We need a stronger cooling fan for slim servers. The builders stand several in a row in a fan wall, and their newer boards run hotter than a normal 40 mm fan can handle. One fan has to carry off 90 W with the air warming by 15 °C, against about 60 Pa from the heat sinks. It shouldn't pass 55 dBA at 1 m at full speed. Each bay is 40.5 mm wide, 50.5 high and 33 deep. The wall's holes are 32 mm apart across and 42 up, our own pattern, for M3 screws or rubber pins. Keep it under 60 g without the lead.

It runs day and night for five years in air of 0 to 60 °C, and plastics must be UL 94 V-0. The mainboard has a four-pin header, 2.0 mm pitch with 0.5 mm square pins: tachometer, ground, 12 V, and 25 kHz PWM for speed. It wants two pulses a turn, and it must read no speed if any part of the fan has stopped. The port gives 0.6 A, and that holds for a start or a jam too. People press on the middle when they fit these, so 20 N there mustn't hurt it, nor a 10 N pull.

We'd make 300,000 a year, at a factory cost of $6 or less. We're an ordinary small-motor and fan firm: press shop, die casting, bar lathes and milling, injection moulding, coil winding and a board line. Plating, heat treatment, grinding, springs, bearings, magnets and connectors come from the usual suppliers.

The designer's answer:

## What 90 W asks of the air

Flow = 90 / (1.2 × 1005 × 15) = 5.0 l/s, at 60 Pa. The 40 mm width sets the duct: a bore of 37.6 mm leaves 1.2 mm of wall at the sides at mid-depth. With a 23 mm hub for the motor, the ring of air is π(18.8² − 11.5²) = 695 mm², so air passes at 7.2 m/s. Pressure is the hard part.

## One rotor or two

| Choice | Taken | Alternative | Why it loses |
|---|---|---|---|
| Pressure | two rotors turning against each other, 9,500 and 9,100 rpm | one rotor | Doing both shares needs about 1.41 times the speed, 13,400 rpm. That adds 50 log 1.41 = 7.5 dB, less 3 dB for one source: about 56 dBA against my estimate of 52 for the pair |
| Layout | one motor base at mid-depth, a motor on each side | two complete fans back to back | A second frame, tube and set of struts. One set already blocks 6.2 mm of a 95 mm mean circumference |
| Bearings | shielded ball bearings | sintered sleeves | Cheaper, but they depend on oil lasting five years in warm air |
| Frame | glass-filled PBT | zinc die casting | The duct wall is about 300 mm² × 27 mm = 8 cm³: 12 g in PBT, 54 g in zinc, of 60 g allowed |
| Magnet | bonded ferrite | neodymium | Costs more; that ferrite's flux is enough is still to be worked out |
| Drive | single phase, one H-bridge a motor | three phase | Six switches instead of four, and more winding ends |

The second rotor takes out the first one's swirl and adds pressure of its own.

## Blades, struts and gaps

The inlet impeller has five blades and the outlet seven, with three struts between, so the counts share no factor. Blades are 0.8 mm thick and 10 mm deep. Tips run at 18.4 mm radius, 0.45 to 0.55 mm from the straight bore. The outlet blades are shrouded to their ends. The inlet blades run 2.9 mm into the flared mouth, where their tips are open except at the flat side walls.

Two struts are 1.4 mm wide and 6.4 deep. The third is 3.4 mm wide and hollow, so the four 1.2 mm wires cross the air in a 1.5 × 5.1 mm tunnel, clear of the blades. Epoxy fills the tunnel and takes a pull on the lead.

## One tube lines up everything

A brass tube, 23 mm long, lies in the middle of the frame, which is moulded round its waist and knurl. Each end carries a stator outside and two 2 × 5 × 2.5 mm bearings inside, so neither motor depends on the plastic to centre its rotor in its stator.

A spring between bush and outer bearing is squeezed from 3.9 to 2.4 mm. At 1.7 N/mm that is 2.6 N, which preloads both bearings through an E-clip on the shaft. A slit nylon spacer stands between the outer rings and snaps into a groove in the tube; retaining compound helps it.

For the 20 N push, the bush stands 0.3 mm off the tube's end. It lands there before the hub touches the base, and the bearings see only the spring. Each strut then takes about 7 N over 7.3 mm, at most 7 MPa. The 1.4 mm web, with some 33 mm of its round left beside the slots, takes at most 10 MPa; PBT-GF30 breaks at about 100.

## A motor that always starts

Each motor has a four-pole magnet ring in a steel cup, round a four-pole core of eight 0.5 mm sheets. A single-phase motor can park where it has no torque. Each pole face therefore lies 0.12 mm off centre, and the air gap tapers from about 0.33 to 0.48 mm, which parks the rotor to one side.

Both motors are alike; only impellers and boards differ. Each driver limits itself to 0.27 A, so a jam costs 0.27² × 9.3 Ω = 0.7 W in a cold winding. A four-pin header through the base joins the boards. It carries supply and PWM across and brings the outlet's pulses back, so the inlet's board can report a stop of either rotor.

## Making 300,000 a year

| Piece | Material | Process | What it asks of the shape |
|---|---|---|---|
| Frame | PBT-GF30 V0 | injection moulded round the tube | halves meet at mid-depth, two slides outside; 0.6° draft |
| Impellers | PBT-GF30 V0 | moulded over the cups | blades that don't overlap along the axis |
| Rotor cups | steel DC01 | drawn, pierced, zinc plated | inside bend of two thicknesses |
| Bushes | brass C260 | headed, reamed, riveted | no undercut before riveting |
| Shafts | stainless steel 420 | cut, grooved, hardened, ground | groove cut while soft |
| Bearing tube | brass C360 | turned, knurled | each neck and its bearing bore in one chucking |
| Laminations | M400-50A | progressive die | half-sheared pegs lock the stack |
| Insulators, spacers | PA6 V0 | injection moulded | walls of about 0.6 mm |
| Terminal pins | brass C260 | headed wire, tinned | stock diameter |
| Springs | spring steel | coiled | fitted length clear of solid |
| Boards | FR4 | etched, placed, reflowed | ring round the tube, keyed by a peg |

Bearings, magnet rings, clips, header, plug, wire, potting resin and balancing putty are bought.

## Order of assembly

1. Mould the frame round the tube.
2. Lock each core, fit its insulators, wind it and solder on its board; the inlet's board also takes header and lead.
3. Draw the lead out through the hollow strut, glue the inlet stator on the tube, and pot the lead from the open outlet side.
4. Glue on the outlet stator over the header's pins, and solder them before a rotor covers them.
5. Build each rotor: shaft in bush, bush riveted in cup, impeller moulded on, magnet glued in. Balance it with putty in the hub's pockets.
6. Add spring, bearings, spacer and clip, and push each rotor in until the spacer clicks. Fit the plug.

## Against the brief

- **90 W at 15 °C, 60 Pa:** to be tested. I estimate 74 Pa at 5 l/s in 20 °C air. At 60 °C the job needs 5.6 l/s and the fan gives 12% less pressure, so 60 Pa isn't shown there. That point must be worked out, and blades or speed changed if it falls short.
- **55 dBA:** to be tested; estimate 52.
- **Bay and holes:** bay met, 40 × 50 × 32 mm; the 3.5 mm holes at 32 × 42 are met at the outlet only. The lead's notch opens one corner hole of the inlet flange, so that flange holds at three corners; the outlet flange has all four. This stays open: the notch must move off the hole, unless the buyer, still to be asked, fixes the fan by its outlet.
- **60 g:** met, 48 g calculated without the lead.
- **Five years:** to be tested. The bearings have shields; nothing else is sealed. Their maker must confirm the grease for 43,800 h at 9,500 rpm.
- **0 to 60 °C:** to be tested. I estimate a winding rise of 36 °C at the current limit, so about 96 °C beside the nylon insulators.
- **V-0:** met on paper. The mouldings, header and potting resin are V-0, and the plug, putty, magnet binder and wire jackets are ordered in grades with a V-0 listing too; a plain PA6 plug, or any of the other three with no class stated, would miss it. Each listing must hold at the wall drawn, down to 0.6 mm, and to 0.3 mm where the lower insulators are sunk for the core's pegs. The prices of these four must be asked again, and the magnet's maker must confirm 0.27 T with that binder.
- **Header, PWM, two pulses, no speed on a stop:** the plug fits the 2.0 mm header; the signals are to be tested with the controllers' firmware, which is still to be written.
- **0.6 A:** not shown until the drivers' tolerance is known. Running or jammed: 2 × 0.27 = 0.54 A, plus a few milliamps for the electronics. The drivers' limit doesn't hold back the capacitors' charging peak, so the inlet's board has a soft start: a load switch ahead of both boards' capacitors, which raises their supply over 20 ms. With 10 µF on each board they draw 20 µF × 12 V / 20 ms = 12 mA. A start then takes 0.54 + 0.012 = 0.55 A and the same few milliamps, with both drivers at their nominal limit. Only 0.29 A each would fit, so the limit must hold within 7% or be set lower. It is still to be tested.
- **20 N push:** met on paper at the hub's centre; off centre to be tested. At the hub's edge each bearing takes 20 × (11.5 − 3.1) / 5.5 = 31 N sideways, to be checked first against its static rating.
- **10 N pull:** to be tested, because the spacer's barbs sit on one side only.
- **$6:** not costed; the bought parts must be quoted first. One frame, one tube, two alike motors, ferrite magnets and single-phase drives serve it.

The fan is labelled 17.9 CFM free and 103 Pa shut, which is what my sums give, the pressure only roughly. A label of 19.7 CFM and 138 Pa would promise 10% and 34% more than that. First samples must prove the label, or the speed goes up or the label comes down. A failed fan is replaced whole, since its bearings and stators are glued in.

design.py (build123d, millimetres) builds the pieces and their assembly, and ends with product, the parts list, where each made piece names the folder of its shop programs. Its other words: bodies: what moves as one, the first standing still; joins: how the copies of a body hold; joints: a tree, each at 0 in the pose drawn; flexible: thin and springy; springs: their two ends; cables: drawn only; order: each copy with the way it comes from, and how far; show: about six seconds of the product at work; set: formed after fitting; part_of: the larger machine; in_place: wound, tied or threaded where it sits; yearly: how many are made in a year; spec: the ratings, loads, sizes and flows of such a product; tools: tool points with their payload.

FILE: design.py
"""Counter-rotating 12 V server fan, 40 x 50 x 32: one frame moulded round a bearing tube, and a motor and impeller on each end of that.

Pieces are built along z, the fan's axis, with y up. Sizes that end in _Z are measured from the frame's mid-depth.
"""
from functools import cache
from math import cos, radians, sin, tan

from build123d import *


# Frame
WIDTH, HEIGHT, DEPTH, CORNER_R, EDGE_R, FLANGE = 40, 50, 32, 3, 0.3, 2.5
DRAFT = 0.6
HOLE_D, HOLE_PITCH = 3.5, (32, 42)
BORE_R, DUCT_R, MOUTH_FLAT = 18.8, 21.4, 18.9
THROAT_Z, MOUTH_R = 11.7, 24.3  # inlet flare, inside
BELL_Z, BELL_R = 10.5, 24.7  # inlet flare, outside
FLARE_Z, FLARE_R = -9.6, 22.5  # outlet flare, outside
OUTLET_R = 20  # the bore shrouds the outlet's blades to their end, and opens to this behind them
NUT_SEAT_D = 7.2  # the inlet flare is cut back for an M3 nut, head or washer
LEDGE_Y, LEDGE_BLEND_R = 10, 1  # top of the side walls
SEAM_W, SEAM_H = 0.2, 0.05  # where the slides meet on the side walls
CORNER_WEB = 0.8  # squares one corner of the inlet flange
ARROW_L, ARROW_W, ARROW_DEPTH = 10, 3.6, 0.3  # the air's way, sunk in the duct's underside
SLOT_X, SLOT_Y, SLOT_W, SLOT_L = -2.9, 19.8, 3.4, 6  # the pocket where the lead leaves the duct
NOTCH_X, NOTCH_Y, HOOK_X, HOOK_Y = 14.3, 19, 16.7, 22.7  # it passes the inlet flange under a hook
CATCH_X, CATCH_W, CATCH_Y, CATCH_H, CATCH_DEPTH = 11.1, 2.6, 22.6, 1.4, 1  # catch windows for a carrier
RIB_X, RIB_W, RIB_H, RAIL_Y = 12.2, 1.4, 1, 21.8  # the far rib runs on from flange to flange as a rail
INLET_LUG = (0.5, 5, 3, 24.7)  # lugs inside the flanges: x, width, reach, top
OUTLET_LUG = (-1.5, 7, 0.9, 23.6)
DIMPLE_PITCH, DIMPLE_D, DIMPLE_DEPTH, PIP_D = (36.5, 36.2), 2, 0.5, 0.8  # sunk gates
WEB, RIM_T, RIM_Z = 1.4, 1, 3.9  # motor base
BOSS_D, KEY_BOSS_D = 10.4, 3  # both seat the boards
STRUT_ANGLES, STRUT = (210, 330), [(0.7, 0), (0.45, 3.2)]  # a quarter of the section: across, z
WIRE_STRUT = [(1.7, 0), (1.65, 2.5), (0.6, 3.5)]  # the third strut is hollow, and shuts the lead off from the blades
WAY_Y, WAY_W, WAY_L = 8.8, 1.5, 5.1  # the inner end of its tunnel
WEB_SLOT_R, WEB_SLOT_W, WEB_SLOT_START = 8.1, 3.4, 112  # for the lead under the inlet's board

# Impellers
HUB_R, HUB_FACE, HUB_RIM, HUB_EDGE_R = 11.5, 15.3, 4.6, 0.4
TIP_R, BLADE_TOP = 18.4, 14.6
BLADE_T, CAMBER = 0.8, 0.45  # the blades' section
INLET_BLADES = dict(count=5, first=82, wrap=24, sweeps=(16, 7), leads_at_top=True)  # forward, of the leading and the trailing edge
OUTLET_BLADES = dict(count=7, first=45, wrap=29, sweeps=(-12, -12), leads_at_top=False)
GATE_R, GATE_ANGLE, GATE_D = 6, 72, 2.4  # three sunk gates in the hub's face
MARK_R, MARK_ANGLE, MARK_DEPTH = 6.8, 12, 0.2
POCKETS, POCKET_ARC, POCKET_R = 12, 20, 10.6  # for balancing putty, in the hub's mouth; each corrects 0.05 g mm

# Rotor
CUP_D, CUP_T, CUP_RIM, CUP_TOP, CUP_BEND_R = 21, 0.5, 5.4, 14, 1
PEG_D = 2
CUP_BORE, CUP_FLOOR = CUP_D - 2 * CUP_T, CUP_TOP - CUP_T
GLUE_GAP = 0.05
MAGNET_BORE, MAGNET_H, MAGNET_Z = 18, 7, 5.7  # it is pushed in until it seats in the cup's bend
BUSH_D, BUSH_Z, SHANK_D, RIVET_D, RIVET_H = 6.2, 11.8, 3.8, 4.6, 0.4
SHAFT_D, SHAFT_TIP, SHAFT_TOP, SHAFT_CHAMFER = 2, 0.5, CUP_TOP + RIVET_H, 0.15
SHAFT_PLAY, SHAFT_GRIP = 0.01, 0.02  # slides in the bearings; H7/s6 in the bush, which is riveted after it
GROOVE_D, GROOVE_W, CLIP_D, CLIP_T, CLIP_GAP = 1.2, 0.4, 3, 0.3, 1  # DIN 6799 1.2, which bears on the inner ring alone

# Bearings, tube and spring
BEARING_D, BEARING_W, INNER_RING_D, OUTER_RING_BORE = 5, 2.5, 2.9, 4.2  # MR52ZZ
BEARING_Z = (1.4, 6.9)
FOOT_D, FOOT_Z, NECK_D, TUBE_CHAMFER = 7.4, 6.6, 6.6, 0.2
WAIST_D, WAIST_W = 6.4, 1.5  # the frame's plastic fills this groove, and the knurl beside it
SEAT_D = BEARING_D + 0.02  # a slip fit with retaining compound, which leaves the bearing its play
STOP_GAP = 0.3  # a push on the hub lands the bush on the tube, past bearings and stator
TUBE_TOP = BUSH_Z - STOP_GAP
SPRING_D, SPRING_WIRE, SPRING_COILS, SPRING_FREE = 2.8, 0.3, 3, 3.9  # 2.6 N of preload
SPRING_Z = BEARING_Z[1] + BEARING_W
SPACER_D, SPACER_BORE, SPACER_SLIT = 4.95, 3.7, 1.4
BARB_D, BARB_Z, BARB_L, BARB_ANGLE, BARB_ARC = 5.62, 5.5, 1.1, 50, 40  # two barbs beside the slit catch by 0.3
RECESS_D, RECESS_Z, RECESS_L = 5.7, BARB_Z + 0.1, BARB_L + 0.2  # their groove in the tube

# Stator
POLES, SHEETS, SHEET_T, CORE_Z = 4, 8, 0.5, 6.8
CORE_TOP = CORE_Z + SHEETS * SHEET_T
YOKE_R, TOOTH_W, SHOE_R, POLE_R, SLOT_GAP, CORE_FILLET = 4.3, 2.2, 7.8, 8.6, 1.8, 0.25
POLE_SHIFT = 0.12  # each pole face lies off centre, so the air gap tapers and the rotor starts one way
LOCK_R, LOCK_D, LOCK_H, LOCK_GRIP = 4.8, 1, 0.25, 0.02  # half-sheared pegs lock the sheets into a stack, all the same way up
LINER, LINER_PLAY, LINER_L, LINER_R = 0.6, 0.05, 1.9, 8.5
COIL_IN, COIL_OUT, COIL_BUILD = YOKE_R + LINER + LINER_PLAY, SHOE_R - LINER - LINER_PLAY, 1.6
CHEEK_H = LINER + COIL_BUILD
POST_R, POST_W = 7.85, 2.4
KEY_D, KEY_HOLE, KEY_Z = 1.2, 1.4, 1.2  # a peg through the board into the base sets the angle of all three
PIN_D, PIN_Z, PIN_L, PIN_HEAD_D, PIN_HEAD_H = 0.5, 2, 4.2, 0.8, 0.3
AMPS = 0.27  # each driver's limit, also at a start or a jam: 0.8 W in the hot winding; 0.2 A and 0.45 W at 9500 rpm

# Boards
BOARD_D, BOARD_BORE, BOARD_T, BOARD_Z = 20.6, 7.6, 0.8, 2.6
PIN_HOLE, WIRE_HOLE, LINK_HOLE, PAD_R = 0.7, 0.7, 0.65, 8.7
LEAD_PADS = {"PWM": 134, "12V": 146, "GND": 158, "TACH": 170}  # degrees
LINK_NETS = ("PWM_IN", "GND", "VDD", "OUTLET_FG")  # without the outlet rotor's pulses the plug gets none
LINK_PITCH, LINK_PIN, LINK_T, LINK_Y, LINK_Z = 1.27, 0.4, 2.1, -8.3, 4.1  # a stacking header through the base joins the boards
LINK_PINS = [((k - 1.5) * LINK_PITCH, LINK_Y) for k in range(len(LINK_NETS))]

# Lead and plug
WIRE_D = 1.2  # over a jacket with a V-0 listing
WIRES = {"TACH": "#1f48b0", "GND": "#151515", "12V": "#c8202a", "PWM": "#f0c010"}
PLUG_PITCH, PLUG_W, PLUG_T, PLUG_H = 2, 9.8, 4.5, 7  # four-way 2.0 mm wire-to-board plug, for 0.5 square pins

FACE_Z, FLANGE_Z = DEPTH / 2, DEPTH / 2 - FLANGE
SLOPE = tan(radians(DRAFT))


def polar(r, angle):
    return r * cos(radians(angle)), r * sin(radians(angle))


def revolved(*profile):
    """A solid of revolution about z from (r, z) corners."""
    with BuildPart() as body:
        with BuildSketch(Plane.XZ):
            Polygon(*profile, align=None)
        revolve(axis=Axis.Z)
    return body.part


def ring(outer_d, inner_d, z0, z1):
    return revolved((inner_d / 2, z0), (outer_d / 2, z0), (outer_d / 2, z1), (inner_d / 2, z1))


def sector(profile, angle, arc):
    """Part of a solid of revolution, arc degrees wide about the given angle."""
    with BuildPart() as body:
        with BuildSketch(Plane.XZ.rotated((0, 0, angle - arc / 2))):
            Polygon(*profile, align=None)
        revolve(axis=Axis.Z, revolution_arc=arc)
    return body.part


def upright(x, z, width, length, y0, y1, taper=DRAFT):
    """A drafted block that hangs from y1 down to y0; it has its sizes at the top."""
    with BuildPart() as block:
        with BuildSketch(Plane.XZ.offset(-y1)):
            with Locations((x, z)):
                Rectangle(width, length)
        extrude(amount=y1 - y0, taper=-taper)
    return block.part


def between_flanges(half_width, reach=HEIGHT / 2):
    """The room between the flanges, which opens upward and downward from mid-height."""
    waist = FLANGE_Z - SLOPE * HEIGHT / 2
    end = waist + SLOPE * reach
    with BuildPart() as room:
        with BuildSketch(Plane.YZ):
            Polygon((0, -waist), (reach, -end), (reach, end), (0, waist), (-reach, end), (-reach, -end), align=None)
        extrude(amount=half_width, both=True)
    return room.part


def air_passage():
    """The bore and both flares, which the side walls cut flat."""
    flat = MOUTH_FLAT + SLOPE * FACE_Z
    with BuildPart() as passage:
        add(revolved((0, -FACE_Z), (OUTLET_R, -FACE_Z), (BORE_R + SLOPE * BLADE_TOP, -BLADE_TOP), (BORE_R, 0),
                     (BORE_R + SLOPE * THROAT_Z, THROAT_Z), (MOUTH_R, FACE_Z), (0, FACE_Z)))
        with BuildSketch(Plane.XZ):
            Polygon((flat, -FACE_Z), (MOUTH_FLAT, 0), (flat, FACE_Z), (-flat, FACE_Z), (-MOUTH_FLAT, 0), (-flat, -FACE_Z), align=None)
        extrude(amount=HEIGHT / 2, both=True, mode=Mode.INTERSECT)
    return passage.part


def catch_grooves(top=HEIGHT / 2):
    return [upright(x, z, CATCH_W, 2 * CATCH_DEPTH, CATCH_Y, top, 0) for x in (-CATCH_X, CATCH_X) for z in (-FLANGE_Z, FLANGE_Z)]


def strut(quarter, x=0.0):
    """From the base's rim up to the duct."""
    half = [*[(w, -z) for w, z in quarter[:0:-1]], *quarter]
    with BuildPart() as part:
        with BuildSketch(Plane.XZ):
            Polygon(*[(x + w, z) for w, z in half], *[(x - w, -z) for w, z in half], align=None)
        extrude(amount=-DUCT_R)
        add(ring(2 * BORE_R + 1, 2 * HUB_R - RIM_T, -RIM_Z, RIM_Z), mode=Mode.INTERSECT)
    return part.part


def wire_way():
    """The tunnel through the hollow strut; it widens outward."""
    with BuildPart() as way:
        with BuildSketch(Plane.XZ.offset(-WAY_Y)):
            with Locations((SLOT_X, 0)):
                SlotOverall(WAY_L, WAY_W, rotation=90)
        extrude(dir=(0, 1, 0), amount=SLOT_Y - WAY_Y, taper=-DRAFT)
    return way.part


def lead_pocket():
    return upright(SLOT_X, 0, SLOT_W, SLOT_L, SLOT_Y, DUCT_R, -1)


@cache
def motor_base():
    """Web, rim and the boss round the bearing tube, on three struts."""
    lean = SLOPE * RIM_Z
    half = [(HUB_R - lean, RIM_Z), (HUB_R - RIM_T, RIM_Z), (HUB_R - RIM_T - lean, WEB / 2), (BOSS_D / 2, WEB / 2), (BOSS_D / 2 - lean, BOARD_Z),
            (FOOT_D / 2, BOARD_Z), (FOOT_D / 2, WAIST_W / 2), (WAIST_D / 2, WAIST_W / 2)]
    with BuildPart() as base:
        add(revolved((HUB_R, 0), *half, *[(r, -z) for r, z in reversed(half)]))
        fillet(base.edges().filter_by(GeomType.CIRCLE).filter_by_position(Axis.Z, -WEB / 2 - 0.1, WEB / 2 + 0.1).filter_by(lambda edge: FOOT_D / 2 + 0.1 < edge.radius < HUB_R - 0.1), EDGE_R)
        add([Rot(0, 0, angle - 90) * strut(STRUT) for angle in STRUT_ANGLES])
        add(strut(WIRE_STRUT, SLOT_X))
        with BuildSketch():
            with BuildLine(mode=Mode.PRIVATE):
                path = CenterArc((0, 0), WEB_SLOT_R, WEB_SLOT_START, max(LEAD_PADS.values()) - WEB_SLOT_START)
            SlotArc(path, WEB_SLOT_W)
            with Locations((0, LINK_Y)):
                RectangleRounded(len(LINK_PINS) * LINK_PITCH + 0.5, LINK_T + 0.5, EDGE_R)
        extrude(amount=WEB, both=True, mode=Mode.SUBTRACT)
        with Locations((0, POST_R, 0)):
            Cylinder(KEY_BOSS_D / 2, 2 * BOARD_Z)
            Cylinder(KEY_HOLE / 2, 2 * BOARD_Z, mode=Mode.SUBTRACT)
    return base.part


def sunk_gates(places, d):
    """Dimples below z = 0, each with the pip that its gate leaves."""
    dimple = revolved((0, 0), (0, -0.1), (PIP_D / 2, -0.1), (PIP_D / 2 + 0.05, -DIMPLE_DEPTH), (d / 2 - 0.1, -DIMPLE_DEPTH), (d / 2, 0))
    return [place * dimple for place in places]


FRAME_GATES = [Pos(0, 0, FACE_Z) * place for place in GridLocations(*DIMPLE_PITCH, 2, 2).locations]
HUB_GATES = [Pos(*polar(GATE_R, GATE_ANGLE + 120 * k), HUB_FACE) for k in range(3)]
PEGS = [polar(GATE_R, GATE_ANGLE + 60 + 120 * k) for k in range(3)]


@cache
def make_frame():
    side, top = WIDTH / 2, HEIGHT / 2
    with BuildPart() as duct:
        add(revolved((0, -FLANGE_Z), (FLARE_R, -FLANGE_Z), (DUCT_R, FLARE_Z), (DUCT_R, BELL_Z), (BELL_R, FLANGE_Z), (0, FLANGE_Z)))
        with BuildSketch() as walls:  # side walls, blended into the duct
            Circle(DUCT_R)
            Rectangle(WIDTH + 4, LEDGE_Y, align=(Align.CENTER, Align.MIN))
            fillet(walls.vertices().filter_by(lambda corner: abs(corner.X) < side and corner.Y > 0), LEDGE_BLEND_R)
        extrude(amount=FLANGE_Z, both=True)
        with BuildSketch():  # their draft, from the seam at mid-height
            end = side - SEAM_H - SLOPE * top
            wall = [(end, -top), (side - SEAM_H, -SEAM_W / 2), (side, 0), (side - SEAM_H, SEAM_W / 2), (end, top)]
            Polygon(*wall, *[(-x, -y) for x, y in wall], align=None)
        extrude(amount=FLANGE_Z, both=True, mode=Mode.INTERSECT)
        with BuildSketch(Plane.XY.offset(BELL_Z)):  # nut seats, open upward and downward
            with GridLocations(HOLE_PITCH[0], HOLE_PITCH[1] + NUT_SEAT_D, 2, 2):
                SlotCenterToCenter(NUT_SEAT_D, NUT_SEAT_D, rotation=90)
        extrude(amount=FACE_Z - BELL_Z, mode=Mode.SUBTRACT)
        with BuildSketch(Plane.XZ.offset(DUCT_R - ARROW_DEPTH)):
            neck = ARROW_W - ARROW_L / 2
            arrow = [(ARROW_W / 2, neck), (ARROW_W / 6, neck), (ARROW_W / 6, ARROW_L / 2)]
            Polygon((0, -ARROW_L / 2), *arrow, *[(-x, z) for x, z in reversed(arrow)], align=None)
        extrude(amount=ARROW_DEPTH, mode=Mode.SUBTRACT)
    with BuildPart() as frame:
        with BuildSketch():
            RectangleRounded(WIDTH, HEIGHT, CORNER_R)
        extrude(amount=FACE_Z, both=True)
        fillet(frame.edges().filter_by(lambda edge: abs(edge.center().Z) > FLANGE_Z), EDGE_R)
        with Locations((-side, top, FLANGE_Z)):
            Box(CORNER_R, CORNER_R, CORNER_WEB, align=(Align.MIN, Align.MAX, Align.MIN))
        add(between_flanges(side), mode=Mode.SUBTRACT)
        add(duct.part)
        for way, (x, width, reach, y) in ((1, INLET_LUG), (-1, OUTLET_LUG)):
            add(upright(x, way * (FLANGE_Z - reach / 2), width, reach, BORE_R, y))
        add([upright(x, -FLANGE_Z, RIB_W, 2 * RIB_H, LEDGE_Y, CATCH_Y) for x in (-RIB_X, RIB_X)])
        add(upright(RIB_X, 0, RIB_W - 0.2, 2 * FLANGE_Z, LEDGE_Y, RAIL_Y))
        add(air_passage(), mode=Mode.SUBTRACT)
        add(catch_grooves(), mode=Mode.SUBTRACT)
        for plane in (Plane.XY.offset(FACE_Z), Plane.XY.offset(-FACE_Z + FLANGE + 0.3)):
            with BuildSketch(plane):
                with GridLocations(*HOLE_PITCH, 2, 2):
                    Circle(HOLE_D / 2)
            extrude(amount=-FLANGE - 0.3, mode=Mode.SUBTRACT)
        with Locations(*[(x, CATCH_Y + CATCH_H / 2, z) for x in (-CATCH_X, CATCH_X) for z in (-FACE_Z, FACE_Z)]):
            Box(CATCH_W, CATCH_H, 2 * FLANGE, mode=Mode.SUBTRACT)
        with BuildSketch(Plane.XY.offset(FACE_Z)):  # the lead's notch opens one corner hole
            Polygon((NOTCH_X, NOTCH_Y + 0.6), (side, NOTCH_Y), (side, top), (HOOK_X, top), (HOOK_X, HOOK_Y), (NOTCH_X, HOOK_Y), align=None)
        extrude(amount=-FLANGE - 0.3, mode=Mode.SUBTRACT)
        add(sunk_gates(FRAME_GATES, DIMPLE_D), mode=Mode.SUBTRACT)
        add(motor_base())
        add([wire_way(), lead_pocket()], mode=Mode.SUBTRACT)
    return frame.part


def make_lead_glue():
    """The lead's strain relief: it fills the tunnel round the wires, and its head bears on the inside of the base's rim."""
    with BuildPart() as glue:
        with Locations((SLOT_X, WAY_Y, 0)):
            Box(2 * WAY_W, HUB_R - RIM_T - WAY_Y, WAY_L, align=(Align.CENTER, Align.MIN, Align.CENTER))
        add(motor_base(), mode=Mode.SUBTRACT)
        add(wire_way())
        with BuildSketch(Plane.XZ):
            with Locations((SLOT_X, 0)):
                SlotOverall(len(WIRES) * WIRE_D, WIRE_D, rotation=90)
        extrude(amount=-DUCT_R, mode=Mode.SUBTRACT)
    return glue.part


def blade_stations(wrap, sweeps, leads_at_top, **_):
    """From the foot up: z, the tip's angle behind the leading edge, the sweep, and the twist in radians a mm."""
    span, stations = BLADE_TOP - HUB_RIM, []
    for k in range(7):
        s = 1 - k / 6 if leads_at_top else k / 6
        stations.append((HUB_RIM + span * k / 6, -wrap * s * (1 + CAMBER * (1 - s)), sweeps[0] * (1 - s) + sweeps[1] * s,
                         radians(wrap) * (1 + CAMBER * (1 - 2 * s)) / span))
    return stations


def blade_line(angle, sweep, offset=lambda r: 0, outer=TIP_R + 0.5):
    """Root, middle and tip of a swept line, moved round by offset(r) mm."""
    inner = HUB_R - 0.6
    return [polar(r, angle - sweep * (1 - ((r - inner) / (TIP_R - inner)) ** 1.2) + offset(r) / radians(r)) for r in (inner, (inner + outer) / 2, outer)]


def half_chord(r, twist):
    """Half of a blade's thickness, measured round the axis."""
    return BLADE_T / 2 * (1 + (r * twist) ** 2) ** 0.5


def strip(z, one, other):
    with BuildSketch(Plane.XY.offset(z)) as section:
        with BuildLine():
            ThreePointArc(*one)
            Line(one[-1], other[-1])
            ThreePointArc(*other)
            Line(other[0], one[0])
        make_face()
    return section.sketch.face()


def under_blade(blades):
    """The room under one blade, which the mould's core fills; its free wall leans by 3 degrees."""
    stations = blade_stations(**blades)
    _, top_angle, top_sweep, twist = stations[-1]
    way, sections = 1 if blades["leads_at_top"] else -1, []
    for z, angle, sweep, _ in stations:
        lean = tan(radians(3)) * (BLADE_TOP - z)
        outer = TIP_R + 3 + lean
        wall = blade_line(blades["first"] + top_angle, top_sweep, lambda r: way * (half_chord(r, twist) + 0.2 + lean), outer)
        sections.append(strip(z, blade_line(blades["first"] + angle, sweep, outer=outer), wall))
    return Solid.make_loft([section.outer_wire() for section in sections])


def hub_mouth():
    """The room inside the hub's lip, with the pockets for balancing."""
    pocket = [(MAGNET_BORE / 2, HUB_RIM), (POCKET_R, HUB_RIM), (POCKET_R, CUP_RIM), (MAGNET_BORE / 2, CUP_RIM)]
    return ring(CUP_BORE, 0, HUB_RIM, CUP_RIM) + PolarLocations(0, POCKETS) * sector(pocket, 0, POCKET_ARC)


def impeller(blades):
    """Moulded over the rotor cup: three pegs key it into the cup's floor, and a lip closes under the cup's rim."""
    sections = [strip(z, *[blade_line(blades["first"] + angle, sweep, lambda r: way * half_chord(r, twist)) for way in (-1, 1)])
                for z, angle, sweep, twist in blade_stations(**blades)]
    with BuildPart() as blade:
        loft(sections)
        add(ring(2 * TIP_R, CUP_D, 0, HUB_FACE), mode=Mode.INTERSECT)
    lean = SLOPE * (HUB_FACE - HUB_RIM)
    with BuildPart() as pad:  # under a blade the hub's draft runs the other way
        add(revolved((0, HUB_RIM), (HUB_R + 0.02, HUB_RIM), (HUB_R + 0.02 + lean, HUB_FACE), (0, HUB_FACE)))
        add(under_blade(blades), mode=Mode.INTERSECT)
    with BuildPart() as part:
        add(revolved((0, HUB_RIM), (HUB_R, HUB_RIM), (HUB_R - lean, HUB_FACE), (0, HUB_FACE)))
        fillet(part.edges().group_by(Axis.Z)[-1], HUB_EDGE_R)
        with PolarLocations(0, blades["count"]):
            add(blade.part)
            add(pad.part)
        add([cup_body(), hub_mouth(), ring(RIVET_D, 0, CUP_TOP, SHAFT_TOP)], mode=Mode.SUBTRACT)
        with Locations(*PEGS):
            add(ring(PEG_D, 0, CUP_FLOOR, CUP_TOP))
        add(sunk_gates(HUB_GATES, GATE_D), mode=Mode.SUBTRACT)
        with Locations((*polar(MARK_R, MARK_ANGLE), HUB_FACE)):  # pad for the cavity's mark
            Cylinder(GATE_D / 2, 2 * MARK_DEPTH, mode=Mode.SUBTRACT)
    return part.part


@cache
def make_inlet_impeller():
    return impeller(INLET_BLADES)


@cache
def make_outlet_impeller():
    return impeller(OUTLET_BLADES)


def cup_body(less=0.0):
    """All that the cup's outside encloses, or with less = CUP_T its inside."""
    with BuildPart() as body:
        add(ring(CUP_D - 2 * less, 0, CUP_RIM, CUP_TOP - less))
        fillet(body.edges().group_by(Axis.Z)[-1], CUP_BEND_R + CUP_T - less)
    return body.part

def make_rotor_cup():
    with BuildPart() as cup:
        add(cup_body())
        add(cup_body(CUP_T), mode=Mode.SUBTRACT)
        with BuildSketch(Plane.XY.offset(CUP_FLOOR)):
            Circle(SHANK_D / 2)
            with Locations(*PEGS):
                Circle(PEG_D / 2)
        extrude(amount=CUP_T, mode=Mode.SUBTRACT)
    return cup.part


def make_magnet():
    return ring(CUP_BORE - GLUE_GAP, MAGNET_BORE, MAGNET_Z, MAGNET_Z + MAGNET_H)

def make_putty():
    """Each rotor is spun on a balancer and trimmed to G6.3 (0.05 g mm), in as many pockets as it needs; one is drawn filled."""
    wall, face, floor = CUP_BORE / 2, HUB_RIM + 0.3, CUP_RIM - 0.1
    return sector([(wall - 0.3, face), (POCKET_R, face), (POCKET_R, floor), (wall, floor), (wall, MAGNET_Z), (MAGNET_BORE / 2 + 0.1, MAGNET_Z)], 0, POCKET_ARC)


def make_bush():
    """As riveted over the cup's floor."""
    bore = SHAFT_D / 2
    return revolved((bore, BUSH_Z), (BUSH_D / 2, BUSH_Z), (BUSH_D / 2, CUP_FLOOR), (SHANK_D / 2, CUP_FLOOR), (SHANK_D / 2, CUP_TOP),
                    (RIVET_D / 2, CUP_TOP), (RIVET_D / 2, SHAFT_TOP), (bore, SHAFT_TOP))


def make_shaft():
    journal, seat, groove, c = (SHAFT_D - SHAFT_PLAY) / 2, (SHAFT_D + SHAFT_GRIP) / 2, BEARING_Z[0] + GROOVE_W - CLIP_T, SHAFT_CHAMFER
    return revolved((0, SHAFT_TIP), (journal - c, SHAFT_TIP), (journal, SHAFT_TIP + c), (journal, groove - GROOVE_W), (GROOVE_D / 2, groove - GROOVE_W),
                    (GROOVE_D / 2, groove), (journal, groove), (journal, BUSH_Z), (seat, BUSH_Z), (seat, SHAFT_TOP - c), (seat - c, SHAFT_TOP), (0, SHAFT_TOP))


def make_e_clip():
    with BuildPart() as clip:
        with BuildSketch():
            Circle(CLIP_D / 2)
            Circle(GROOVE_D / 2, mode=Mode.SUBTRACT)
            jaw = [(0, CLIP_GAP / 2), (GROOVE_D / 2, CLIP_GAP / 2), (CLIP_D / 2, CLIP_D / 4)]
            Polygon(*[(x, -y) for x, y in jaw], *reversed(jaw), align=None, mode=Mode.SUBTRACT)
        extrude(amount=CLIP_T)
    return clip.part


def make_inner_ring():
    return ring(INNER_RING_D, SHAFT_D, 0, BEARING_W)


def make_outer_ring():
    # Balls, cage and shields are drawn as one body with the outer ring
    with BuildPart() as outer:
        add(ring(BEARING_D, OUTER_RING_BORE, 0, BEARING_W))
        add(ring(OUTER_RING_BORE, INNER_RING_D + 0.1, 0.2, BEARING_W - 0.2))
    return outer.part


def make_spring():
    return ring(SPRING_D, SPRING_D - 2 * SPRING_WIRE, 0, BUSH_Z - SPRING_Z)


def make_spacer():
    """A slit sleeve between the outer rings. The clip keeps the rotor in its bearings, and these barbs keep both in the tube."""
    wall, tip = SPACER_D / 2 - 0.1, BARB_D / 2
    barb = [(wall, BARB_Z - BARB_L), (SPACER_D / 2, BARB_Z - BARB_L), (tip, BARB_Z - 0.3), (tip, BARB_Z), (wall, BARB_Z)]
    with BuildPart() as spacer:
        add(ring(SPACER_D, SPACER_BORE, BEARING_Z[0] + BEARING_W, BEARING_Z[1]))
        add([sector(barb, way * BARB_ANGLE, BARB_ARC) for way in (1, -1)])
        Box(SPACER_D, SPACER_SLIT, FACE_Z, align=(Align.MIN, Align.CENTER, Align.MIN), mode=Mode.SUBTRACT)
    return spacer.part


def make_bearing_tube():
    """One tube for both motors, moulded into the base. Each end takes a stator outside, and a rotor's bearings down to the middle land."""
    # The knurl on either side of the waist is drawn plain
    seat, land, foot, neck, recess, c = SEAT_D / 2, OUTER_RING_BORE / 2, FOOT_D / 2, NECK_D / 2, RECESS_D / 2, TUBE_CHAMFER
    half = [(WAIST_D / 2, WAIST_W / 2), (foot, WAIST_W / 2), (foot, FOOT_Z - c), (foot - c, FOOT_Z), (neck, FOOT_Z), (neck, TUBE_TOP - c), (neck - c, TUBE_TOP),
            (seat + c, TUBE_TOP), (seat, TUBE_TOP - c), (seat, RECESS_Z), (recess, RECESS_Z), (recess, RECESS_Z - RECESS_L), (seat, RECESS_Z - RECESS_L),
            (seat, BEARING_Z[0]), (land, BEARING_Z[0])]
    return revolved(*half, *[(r, -z) for r, z in reversed(half)])


def pole_outline(grow, outer_r, shift=0.0):
    """Yoke, teeth and pole shoes, grown into the winding slots."""
    with BuildSketch() as shoe:
        with Locations((0, shift)):
            Circle(outer_r)
        Circle(SHOE_R - grow, mode=Mode.SUBTRACT)
        tip = SLOT_GAP / 2 ** 0.5
        Polygon((tip, 0), (tip + 10, -10), (tip + 10, 10), align=None, mode=Mode.INTERSECT)
        Rectangle(SHOE_R + 0.3, TOOTH_W + 2 * grow, align=(Align.MIN, Align.CENTER))
    with BuildSketch() as outline:
        Circle(YOKE_R + grow)
        with PolarLocations(0, POLES):
            add(shoe.sketch)
    return outline.sketch


@cache
def make_lamination():
    with BuildPart() as sheet:
        with BuildSketch() as outline:
            add(pole_outline(0, POLE_R, POLE_SHIFT))
            fillet(outline.vertices(), CORE_FILLET)
            Circle((NECK_D + GLUE_GAP) / 2, mode=Mode.SUBTRACT)
        extrude(amount=SHEET_T)
        with PolarLocations(LOCK_R, 2):
            add(ring(LOCK_D, 0, -LOCK_H, 0))
            add(ring(LOCK_D - LOCK_GRIP, 0, SHEET_T - LOCK_H, SHEET_T), mode=Mode.SUBTRACT)
    return sheet.part


@cache
def make_upper_insulator():
    """End plate on z = 0. Liners below it cover yoke, teeth and shoes; a collar and four cheeks above it hold the coils' ends."""
    outline = pole_outline(LINER + LINER_PLAY, LINER_R)
    with BuildPart() as part:
        with BuildSketch():
            add(outline)
            Circle(BOARD_BORE / 2, mode=Mode.SUBTRACT)
        extrude(amount=LINER)
        with BuildSketch():
            add(outline)
            Circle(COIL_OUT + LINER, mode=Mode.INTERSECT)
            add(pole_outline(LINER_PLAY, POLE_R), mode=Mode.SUBTRACT)
        extrude(amount=-LINER_L)
        with BuildSketch():
            add(outline)
            Circle(COIL_OUT + LINER, mode=Mode.INTERSECT)
            Circle(COIL_OUT, mode=Mode.SUBTRACT)
            Circle(COIL_IN)
            Circle(COIL_IN - LINER, mode=Mode.SUBTRACT)
        extrude(amount=CHEEK_H)
    return part.part


@cache
def make_lower_insulator():
    """Like the upper one. Its collar clamps the board on the base's boss, two posts are moulded round the pins, and a third carries the key."""
    with BuildPart() as part:
        add(make_upper_insulator())
        add(ring(2 * COIL_IN, 2 * (COIL_IN - LINER), CHEEK_H, CORE_Z - BOARD_Z - BOARD_T))
        with BuildSketch():
            with Locations(*[Rot(0, 0, angle) for angle in (0, 180, 270)]):
                Rectangle(POLE_R, POST_W, align=(Align.MIN, Align.CENTER))
            Circle(LINER_R, mode=Mode.INTERSECT)
            Circle(COIL_OUT, mode=Mode.SUBTRACT)
        extrude(amount=CHEEK_H)
        with BuildSketch(Plane.XY.offset(CHEEK_H)):
            with Locations((0, -POST_R)):
                Circle(KEY_D / 2)
        extrude(amount=CORE_Z - CHEEK_H - KEY_Z, taper=DRAFT)
        add([*peg_pits(), *moulded_in_pins()], mode=Mode.SUBTRACT)
    return part.part


def peg_pits():
    """Only the lower insulator has room for the stack's pegs, so the stack goes in one way up."""
    return [Pos(x, 0) * ring(LOCK_D + 0.2, 0, 0, LOCK_H + LINER_PLAY) for x in (LOCK_R, -LOCK_R)]


def moulded_in_pins():
    return [Pos(x, 0, CORE_Z - PIN_Z) * Rot(180, 0, 0) * make_terminal_pin() for x in (POST_R, -POST_R)]


def make_winding():
    """Four coils in series, wound left and right in turn; each end is wrapped round a pin."""
    width, height = TOOTH_W + 2 * (LINER + LINER_PLAY), CORE_TOP - CORE_Z + 2 * LINER
    end = CORE_Z - CHEEK_H
    with BuildPart() as coil:
        with BuildSketch(Plane.YZ):
            with Locations((0, (CORE_Z + CORE_TOP) / 2)):
                RectangleRounded(width + 2 * COIL_BUILD, height + 2 * COIL_BUILD, COIL_BUILD)
                Rectangle(width, height, mode=Mode.SUBTRACT)
        extrude(amount=COIL_OUT)
        add(ring(2 * COIL_OUT, 2 * COIL_IN, 0, FACE_Z), mode=Mode.INTERSECT)
    with BuildPart() as tail:
        with Locations((COIL_OUT - 0.3, 0, end - 0.2)):
            Box(0.2, 0.2, 0.8)
        with Locations((POST_R - 0.85, 0, end - 0.5)):
            Box(1, 0.2, 0.2)
        with Locations((POST_R, 0, 0)):
            add(ring(PIN_D + 0.4, PIN_D + 0.04, end - 1.1, end - 0.5))
    with BuildPart() as winding:
        with PolarLocations(0, POLES):
            add(coil.part)
        with BuildSketch(Plane.XZ):  # crossovers
            with Locations((COIL_IN + 0.3, end + 0.5)):
                Circle(0.1)
        revolve(axis=Axis.Z, revolution_arc=270)
        with PolarLocations(0, 2):
            add(tail.part)
    return winding.part


def make_terminal_pin():
    """Its head anchors it in the insulator."""
    return ring(PIN_D, 0, 0, PIN_L) + ring(PIN_HEAD_D, 0, PIN_L - PIN_HEAD_H, PIN_L)


def ring_board(lead_pads=()):
    with BuildPart() as board:
        with BuildSketch():
            Circle(BOARD_D / 2)
            for d, places in ((BOARD_BORE, [(0, 0)]), (KEY_HOLE, [(0, POST_R)]), (PIN_HOLE, [(POST_R, 0), (-POST_R, 0)]), (LINK_HOLE, LINK_PINS),
                              *[(WIRE_HOLE, [polar(PAD_R, angle)]) for angle in lead_pads]):
                with Locations(*places):
                    Circle(d / 2, mode=Mode.SUBTRACT)
        extrude(amount=BOARD_T)
    return board.part


def make_inlet_driver_board():
    # The parts on the boards aren't drawn; this one's load switch feeds both boards' capacitors slowly
    return ring_board(LEAD_PADS.values())


def make_outlet_driver_board():
    return ring_board()


def make_link_header():
    with BuildPart() as header:
        with Locations((0, LINK_Y)):
            Box(len(LINK_PINS) * LINK_PITCH, LINK_T, 2 * BOARD_Z)
        with Locations(*LINK_PINS):
            add(make_link_pin(), mode=Mode.SUBTRACT)
    return header.part


@cache
def make_link_pin():
    with BuildPart() as pin:
        Box(LINK_PIN, LINK_PIN, 2 * LINK_Z)
    return pin.part


def make_plug():
    """The wires enter at z = 0."""
    with BuildPart() as plug:
        Box(PLUG_W - 1, PLUG_T - 1.2, PLUG_H, align=(Align.CENTER, Align.CENTER, Align.MIN))
        Box(PLUG_W, PLUG_T - 1.2, 1.2, align=(Align.CENTER, Align.CENTER, Align.MIN))
        with Locations((0, PLUG_T / 2 - 0.6, PLUG_H / 2)), GridLocations(3 * PLUG_PITCH, 0, 2, 1):
            Box(0.8, 1.2, PLUG_H)
        with GridLocations(PLUG_PITCH, 0, 4, 1):
            Box(1.4, 1.6, 3, mode=Mode.SUBTRACT)
        with Locations((0, 0, PLUG_H)), GridLocations(PLUG_PITCH, 0, 4, 1):
            Box(0.7, 0.7, 8, mode=Mode.SUBTRACT)
    return plug.part


# The inlet faces +x; the outlet motor is the inlet motor turned about the upright.
INLET = Location(Plane((0, 0, HEIGHT / 2), x_dir=(0, 1, 0), z_dir=(1, 0, 0)))
OUTLET = INLET * Rot(0, 180, 0)
SIDES = (INLET, OUTLET)
PLUG_AT = Pos(25.5, 24.5, 52.5) * Rot(0, 0, 105)

if __name__ == "__main__":
    cup, magnet, bush, shaft, clip, spring = make_rotor_cup(), make_magnet(), make_bush(), make_shaft(), make_e_clip(), make_spring()
    inner_ring, outer_ring, spacer = make_inner_ring(), make_outer_ring(), make_spacer()
    winding, pin, putty = make_winding(), make_terminal_pin(), make_putty()
    assembly = Compound(children=[
        INLET * make_frame(),  # Frame-1
        INLET * make_inlet_impeller(),  # Inlet impeller-1
        OUTLET * make_outlet_impeller(),  # Outlet impeller-1
        *[side * cup for side in SIDES],  # Rotor cup
        *[side * magnet for side in SIDES],  # Magnet ring
        *[side * putty for side in SIDES],  # Balancing putty
        *[side * bush for side in SIDES],  # Bush
        *[side * shaft for side in SIDES],  # Shaft
        *[side * Pos(0, 0, BEARING_Z[0] - CLIP_T) * clip for side in SIDES],  # E-clip
        *[side * Pos(0, 0, SPRING_Z) * spring for side in SIDES],  # Preload spring
        *[side * Pos(0, 0, z) * inner_ring for side in SIDES for z in BEARING_Z],  # Bearing inner ring
        *[side * Pos(0, 0, z) * outer_ring for side in SIDES for z in BEARING_Z],  # Bearing outer ring
        *[side * spacer for side in SIDES],  # Bearing spacer
        INLET * make_bearing_tube(),  # Bearing tube-1
        *[side * Pos(0, 0, CORE_Z + k * SHEET_T) * make_lamination() for side in SIDES for k in range(SHEETS)],  # Lamination
        *[side * Pos(0, 0, CORE_Z) * Rot(180, 0, 0) * make_lower_insulator() for side in SIDES],  # Lower insulator
        *[side * Pos(0, 0, CORE_TOP) * make_upper_insulator() for side in SIDES],  # Upper insulator
        *[side * winding for side in SIDES],  # Winding
        *[side * Pos(x, 0, PIN_Z) * pin for side in SIDES for x in (POST_R, -POST_R)],  # Terminal pin
        INLET * Pos(0, 0, BOARD_Z) * make_inlet_driver_board(),  # Inlet driver board-1
        OUTLET * Pos(0, 0, BOARD_Z) * make_outlet_driver_board(),  # Outlet driver board-1
        INLET * make_link_header(),  # Link header-1
        *[INLET * Pos(*place) * make_link_pin() for place in LINK_PINS],  # Link pin
        INLET * make_lead_glue(),  # Lead glue-1
        PLUG_AT * make_plug(),  # Plug-1
    ])


def spot(side, *point):
    return (side * Pos(*point)).position


# The lead from the arch over the duct, through the notch and twice round its hank: middle, and step from wire to wire.
LEAD = [((0.4, -3.2, 46), (1.2, 0.3, 0)), ((2, 1.6, 48.1), (1.2, -0.2, 0)), ((6, 10.5, 49.2), (1.1, -0.6, 0)), ((10.5, 16, 47.4), (0.6, -1, 0.5)),
        ((14.8, 17.2, 45.9), (0, -1, 0.7)), ((19, 19, 46.8), (0, -0.6, 1.1)), ((21, 26, 48.5), (-0.3, 0, 1.2)), ((26, 33, 52), (-0.6, 0.8, 0.7)),
        ((31, 23, 59), (0.3, 0.3, 1.2)), ((22, 15, 61.5), (-0.3, 0, 1.2)), ((13, 20.5, 55), (-0.6, 1, 0.5)), ((15.5, 29, 44.5), (-0.6, 0.9, 0.6)),
        ((23.5, 39, 48.5), (-0.9, 0.9, 0)), ((18, 37, 56.5), (-0.6, 1, 0.5)), ((9.5, 29.5, 54), (-1, 0.8, 0)), ((13.5, 23, 43.5), (-0.5, 0.9, -0.8)),
        ((22, 22.5, 43), (-0.1, 1.3, -0.3)), ((25.5, 24.5, 47.5), (-0.4, 1.4, 0))]


def lead_wire(k, net):
    """From the inlet motor's board along the slot in the web, up through the hollow strut and on to the plug."""
    pad, step = LEAD_PADS[net], k - 1.5
    level = step * WIRE_D
    points = [spot(INLET, *polar(PAD_R, pad), BOARD_Z), spot(INLET, *polar(PAD_R - 0.2, pad - 5), level), spot(INLET, *polar(WEB_SLOT_R, WEB_SLOT_START + 7), level),
              *[spot(INLET, SLOT_X, y, level) for y in (WAY_Y, SLOT_Y)],
              *[Vector(p) + Vector(s) * step for p, s in LEAD], spot(PLUG_AT, step * PLUG_PITCH, 0, 1.5)]
    along = [(b - a).normalized() for a, b in zip(points, points[2:])]
    ways = [(-1, 0, 0), (points[2] - points[1]).normalized(), along[1], (0, 0, 1), (0, 0, 1), *along[4:], (0, 0, 1)]
    return {"d": WIRE_D, "finish": f"{WIRES[net]} plastic", "through": [["frame", list(p), list(w)] for p, w in zip(points, ways)]}


def put(source, *copies):
    return {"put": list(copies), "from": source, "travel": 25}


def motor(n, end):
    """Rotor, joins and assembly steps of motor n, the inlet's (1) or the outlet's (2)."""
    way = 1 if n == 1 else -1
    outside, inside = [way, 0, 0], [-way, 0, 0]
    fan, board, tube = f"{end.title()} impeller-1", f"{end.title()} driver board-1", "Bearing tube-1"
    cup, magnet, putty, bush, shaft, clip, spring, spacer, lower, upper, winding = (f"{name}-{n}" for name in (
        "Rotor cup", "Magnet ring", "Balancing putty", "Bush", "Shaft", "E-clip", "Preload spring", "Bearing spacer", "Lower insulator", "Upper insulator", "Winding"))
    inners, outers, pins = ([f"{name}-{2 * n - 1}", f"{name}-{2 * n}"] for name in ("Bearing inner ring", "Bearing outer ring", "Terminal pin"))
    sheets = [f"Lamination-{(n - 1) * SHEETS + k + 1}" for k in range(SHEETS)]
    links = [f"Link pin-{k + 1}" for k in range(len(LINK_PINS))]
    return {
        "rotor": [fan, cup, magnet, putty, bush, shaft, clip, spring, *inners],
        "joins": [[bush, cup, "stake"], [shaft, bush, "press"], [fan, cup, "overmould"], [magnet, cup, "glue"], [putty, fan, "glue"], [clip, shaft, "snap"],
                  [spacer, tube, "snap"], *[[outer, tube, "glue"] for outer in outers],
                  *[[sheet, tube, "glue"] for sheet in sheets], *[[a, b, "press"] for a, b in zip(sheets, sheets[1:])],
                  [winding, lower, "tie"], [winding, upper, "tie"], *[[link, board, "solder"] for link in links],
                  *[[pin, other, how] for pin in pins for other, how in ((lower, "overmould"), (winding, "solder"), (board, "solder"))]],
        "stator steps": [
            {"group": f"{end} core", "steps": [{"put": sheets[:1]}, *[put(outside, sheet) for sheet in sheets[1:]]]},  # stacked in the die
            {"group": f"{end} stator", "steps": [{"put": [lower]}, put(inside, *pins), put(outside, f"@{end} core"), put(outside, upper),
                                                 {"put": [winding], "in_place": "wound"}, put(inside, board), *([put(inside, "Link header-1", *links)] if n == 1 else [])]},
            put(outside, f"@{end} stator")],
        "rotor steps": [
            {"group": f"{end} spindle", "steps": [{"put": [bush]}, put(outside, shaft)]},
            {"group": f"{end} rotor", "steps": [{"put": [cup]}, put(inside, f"@{end} spindle"), put(outside, fan), put(inside, magnet),
                                                {"put": [putty], "in_place": "poured"},  # on the balancer
                                                put(inside, spring), put(inside, inners[1], outers[1]), put(inside, spacer), put(inside, inners[0], outers[0]),
                                                put([0, -way, 0], clip)]},
            put(outside, f"@{end} rotor")]}  # a finger's push; the spacer clicks in


MOTORS = {end: motor(n, end) for n, end in ((1, "inlet"), (2, "outlet"))}
BEARING = "ball bearing MR52ZZ 2 x 5 x 2.5, shielded"
HEADER = "stacking pin header 1x4, 1.27 mm pitch, 5.2 between boards, 1 A"
product = {
    "name": "Counter-rotating server fan 40 x 50 x 32, 12 V 6.5 W 17.9 CFM 103 Pa",
    "yearly": 300000,
    "part_of": "server",
    "pieces": {
        "Frame": {"folder": "frame", "material": "PBT-GF30 V0", "finish": "#26252b plastic"},
        "Inlet impeller": {"folder": "inlet_impeller", "material": "PBT-GF30 V0", "finish": "#2e2d33 plastic"},
        "Outlet impeller": {"folder": "outlet_impeller", "material": "PBT-GF30 V0", "finish": "#2e2d33 plastic"},
        "Rotor cup": {"folder": "rotor_cup", "material": "steel DC01", "finish": "zinc steel"},
        "Bush": {"folder": "bush", "material": "brass C260", "finish": "brass", "set": True},
        "Shaft": {"folder": "shaft", "material": "stainless steel 420", "finish": "stainless steel"},
        "Preload spring": {"folder": "preload_spring", "material": "spring steel", "finish": "steel"},
        "Bearing tube": {"folder": "bearing_tube", "material": "brass C360", "finish": "brass"},
        "Bearing spacer": {"folder": "bearing_spacer", "material": "PA6 V0", "finish": "white plastic", "flexible": True},
        "Lamination": {"folder": "lamination", "material": "electrical steel M400-50A", "finish": "steel"},  # the strip is sold with its insulating film
        "Lower insulator": {"folder": "lower_insulator", "material": "PA6 V0", "finish": "white plastic"},
        "Upper insulator": {"folder": "upper_insulator", "material": "PA6 V0", "finish": "white plastic"},
        "Terminal pin": {"folder": "terminal_pin", "material": "brass C260", "finish": "tin"},
        "Inlet driver board": {"folder": "inlet_driver_board", "material": "FR4", "finish": "green plastic"},
        "Outlet driver board": {"folder": "outlet_driver_board", "material": "FR4", "finish": "green plastic"},
        "Link header": {"bought": HEADER, "material": "PA6-GF30 V0", "finish": "black plastic", "grams": 0.07},
        "Link pin": {"bought": HEADER, "material": "brass C260", "finish": "tin", "grams": 0.01},
        "Magnet ring": {"bought": "bonded ferrite magnet ring 19.95 x 18 x 7, four radial poles, 0.27 T, V0 binder", "material": "ferrite", "finish": "dark grey plastic", "grams": 1.5},
        "Winding": {"bought": "enamelled copper wire 0.15, class 155, 4 x 110 turns, 9.3 ohm", "material": "copper", "finish": "copper", "grams": 1.5},
        "Balancing putty": {"bought": "two-part epoxy resin balancing putty, V0, to 25 mg", "material": "epoxy resin", "finish": "blue plastic", "grams": 0.005},
        "Lead glue": {"bought": "epoxy potting resin, V0", "material": "epoxy resin", "finish": "black plastic", "grams": 0.05},
        "Bearing inner ring": {"bought": BEARING, "material": "bearing steel 100Cr6", "finish": "steel", "grams": 0.06},
        "Bearing outer ring": {"bought": BEARING, "material": "bearing steel 100Cr6", "finish": "steel", "grams": 0.14},
        "E-clip": {"bought": "E-clip to DIN 6799, size 1.2, 3 x 0.3", "material": "spring steel", "finish": "blackened steel", "grams": 0.01, "flexible": True},
        "Plug": {"bought": "4-way crimp plug with contacts, 2.0 mm pitch, 2 A", "material": "PA6 V0", "finish": "white plastic", "grams": 0.3},
    },
    "bodies": {"frame": ["Frame-1"], **{f"{end} rotor": m["rotor"] for end, m in MOTORS.items()}},
    "joins": [["Frame-1", "Bearing tube-1", "overmould"], ["Lead glue-1", "Frame-1", "glue"], *[join for m in MOTORS.values() for join in m["joins"]]],
    "joints": [{"name": f"{end} spin", "type": "hinge", "on": "frame", "moves": f"{end} rotor", "at": list(spot(side, 0, 0, CORE_Z)), "axis": [way, 0, 0]}
               for end, side, way in zip(MOTORS, SIDES, (1, -1))],
    "springs": [{"copy": f"Preload spring-{n}", "from": [f"{end} rotor", list(spot(side, 0, 0, SPRING_Z))], "to": [f"{end} rotor", list(spot(side, 0, 0, BUSH_Z))]}
                for n, end, side in zip((1, 2), MOTORS, SIDES)],
    "cables": [lead_wire(k, net) for k, net in enumerate(WIRES)],
    # Frame, impellers and lower insulators aren't pushed on: each is moulded round its inserts
    "order": [{"put": ["Bearing tube-1"]}, put([1, 0, 0], "Frame-1"),
              *MOTORS["inlet"]["stator steps"],  # with the lead soldered on; its free ends are drawn out through the strut
              {"put": ["Lead glue-1"], "in_place": "poured"},  # from the open outlet side
              *MOTORS["outlet"]["stator steps"],  # onto the header's pins, which are soldered from the outlet before its rotor goes on
              *MOTORS["inlet"]["rotor steps"], *MOTORS["outlet"]["rotor steps"], put([0, 0, 1], "Plug-1")],
    "show": [{"move": {"inlet spin": 360, "outlet spin": 345}, "seconds": 1.5},
             {"move": {"inlet spin": 2520, "outlet spin": 2415}, "seconds": 4.5, "steady": True}],

    "spec": {"volts": 12, "watts": 6.5, "grams": 48,
             "air": {"in": [1, 0, 0], "watts": 90, "rise": 15},  # the host's heat that the fan's air carries off
             "swap": {"pull": [0, 0, 1], "grip": "Frame-1", "tools": True},
             "flows": [{"of": "air", "in": list(spot(INLET, 0, -15, FACE_Z - 0.5)), "out": list(spot(OUTLET, 0, -15, FACE_Z - 0.5))}]},
}
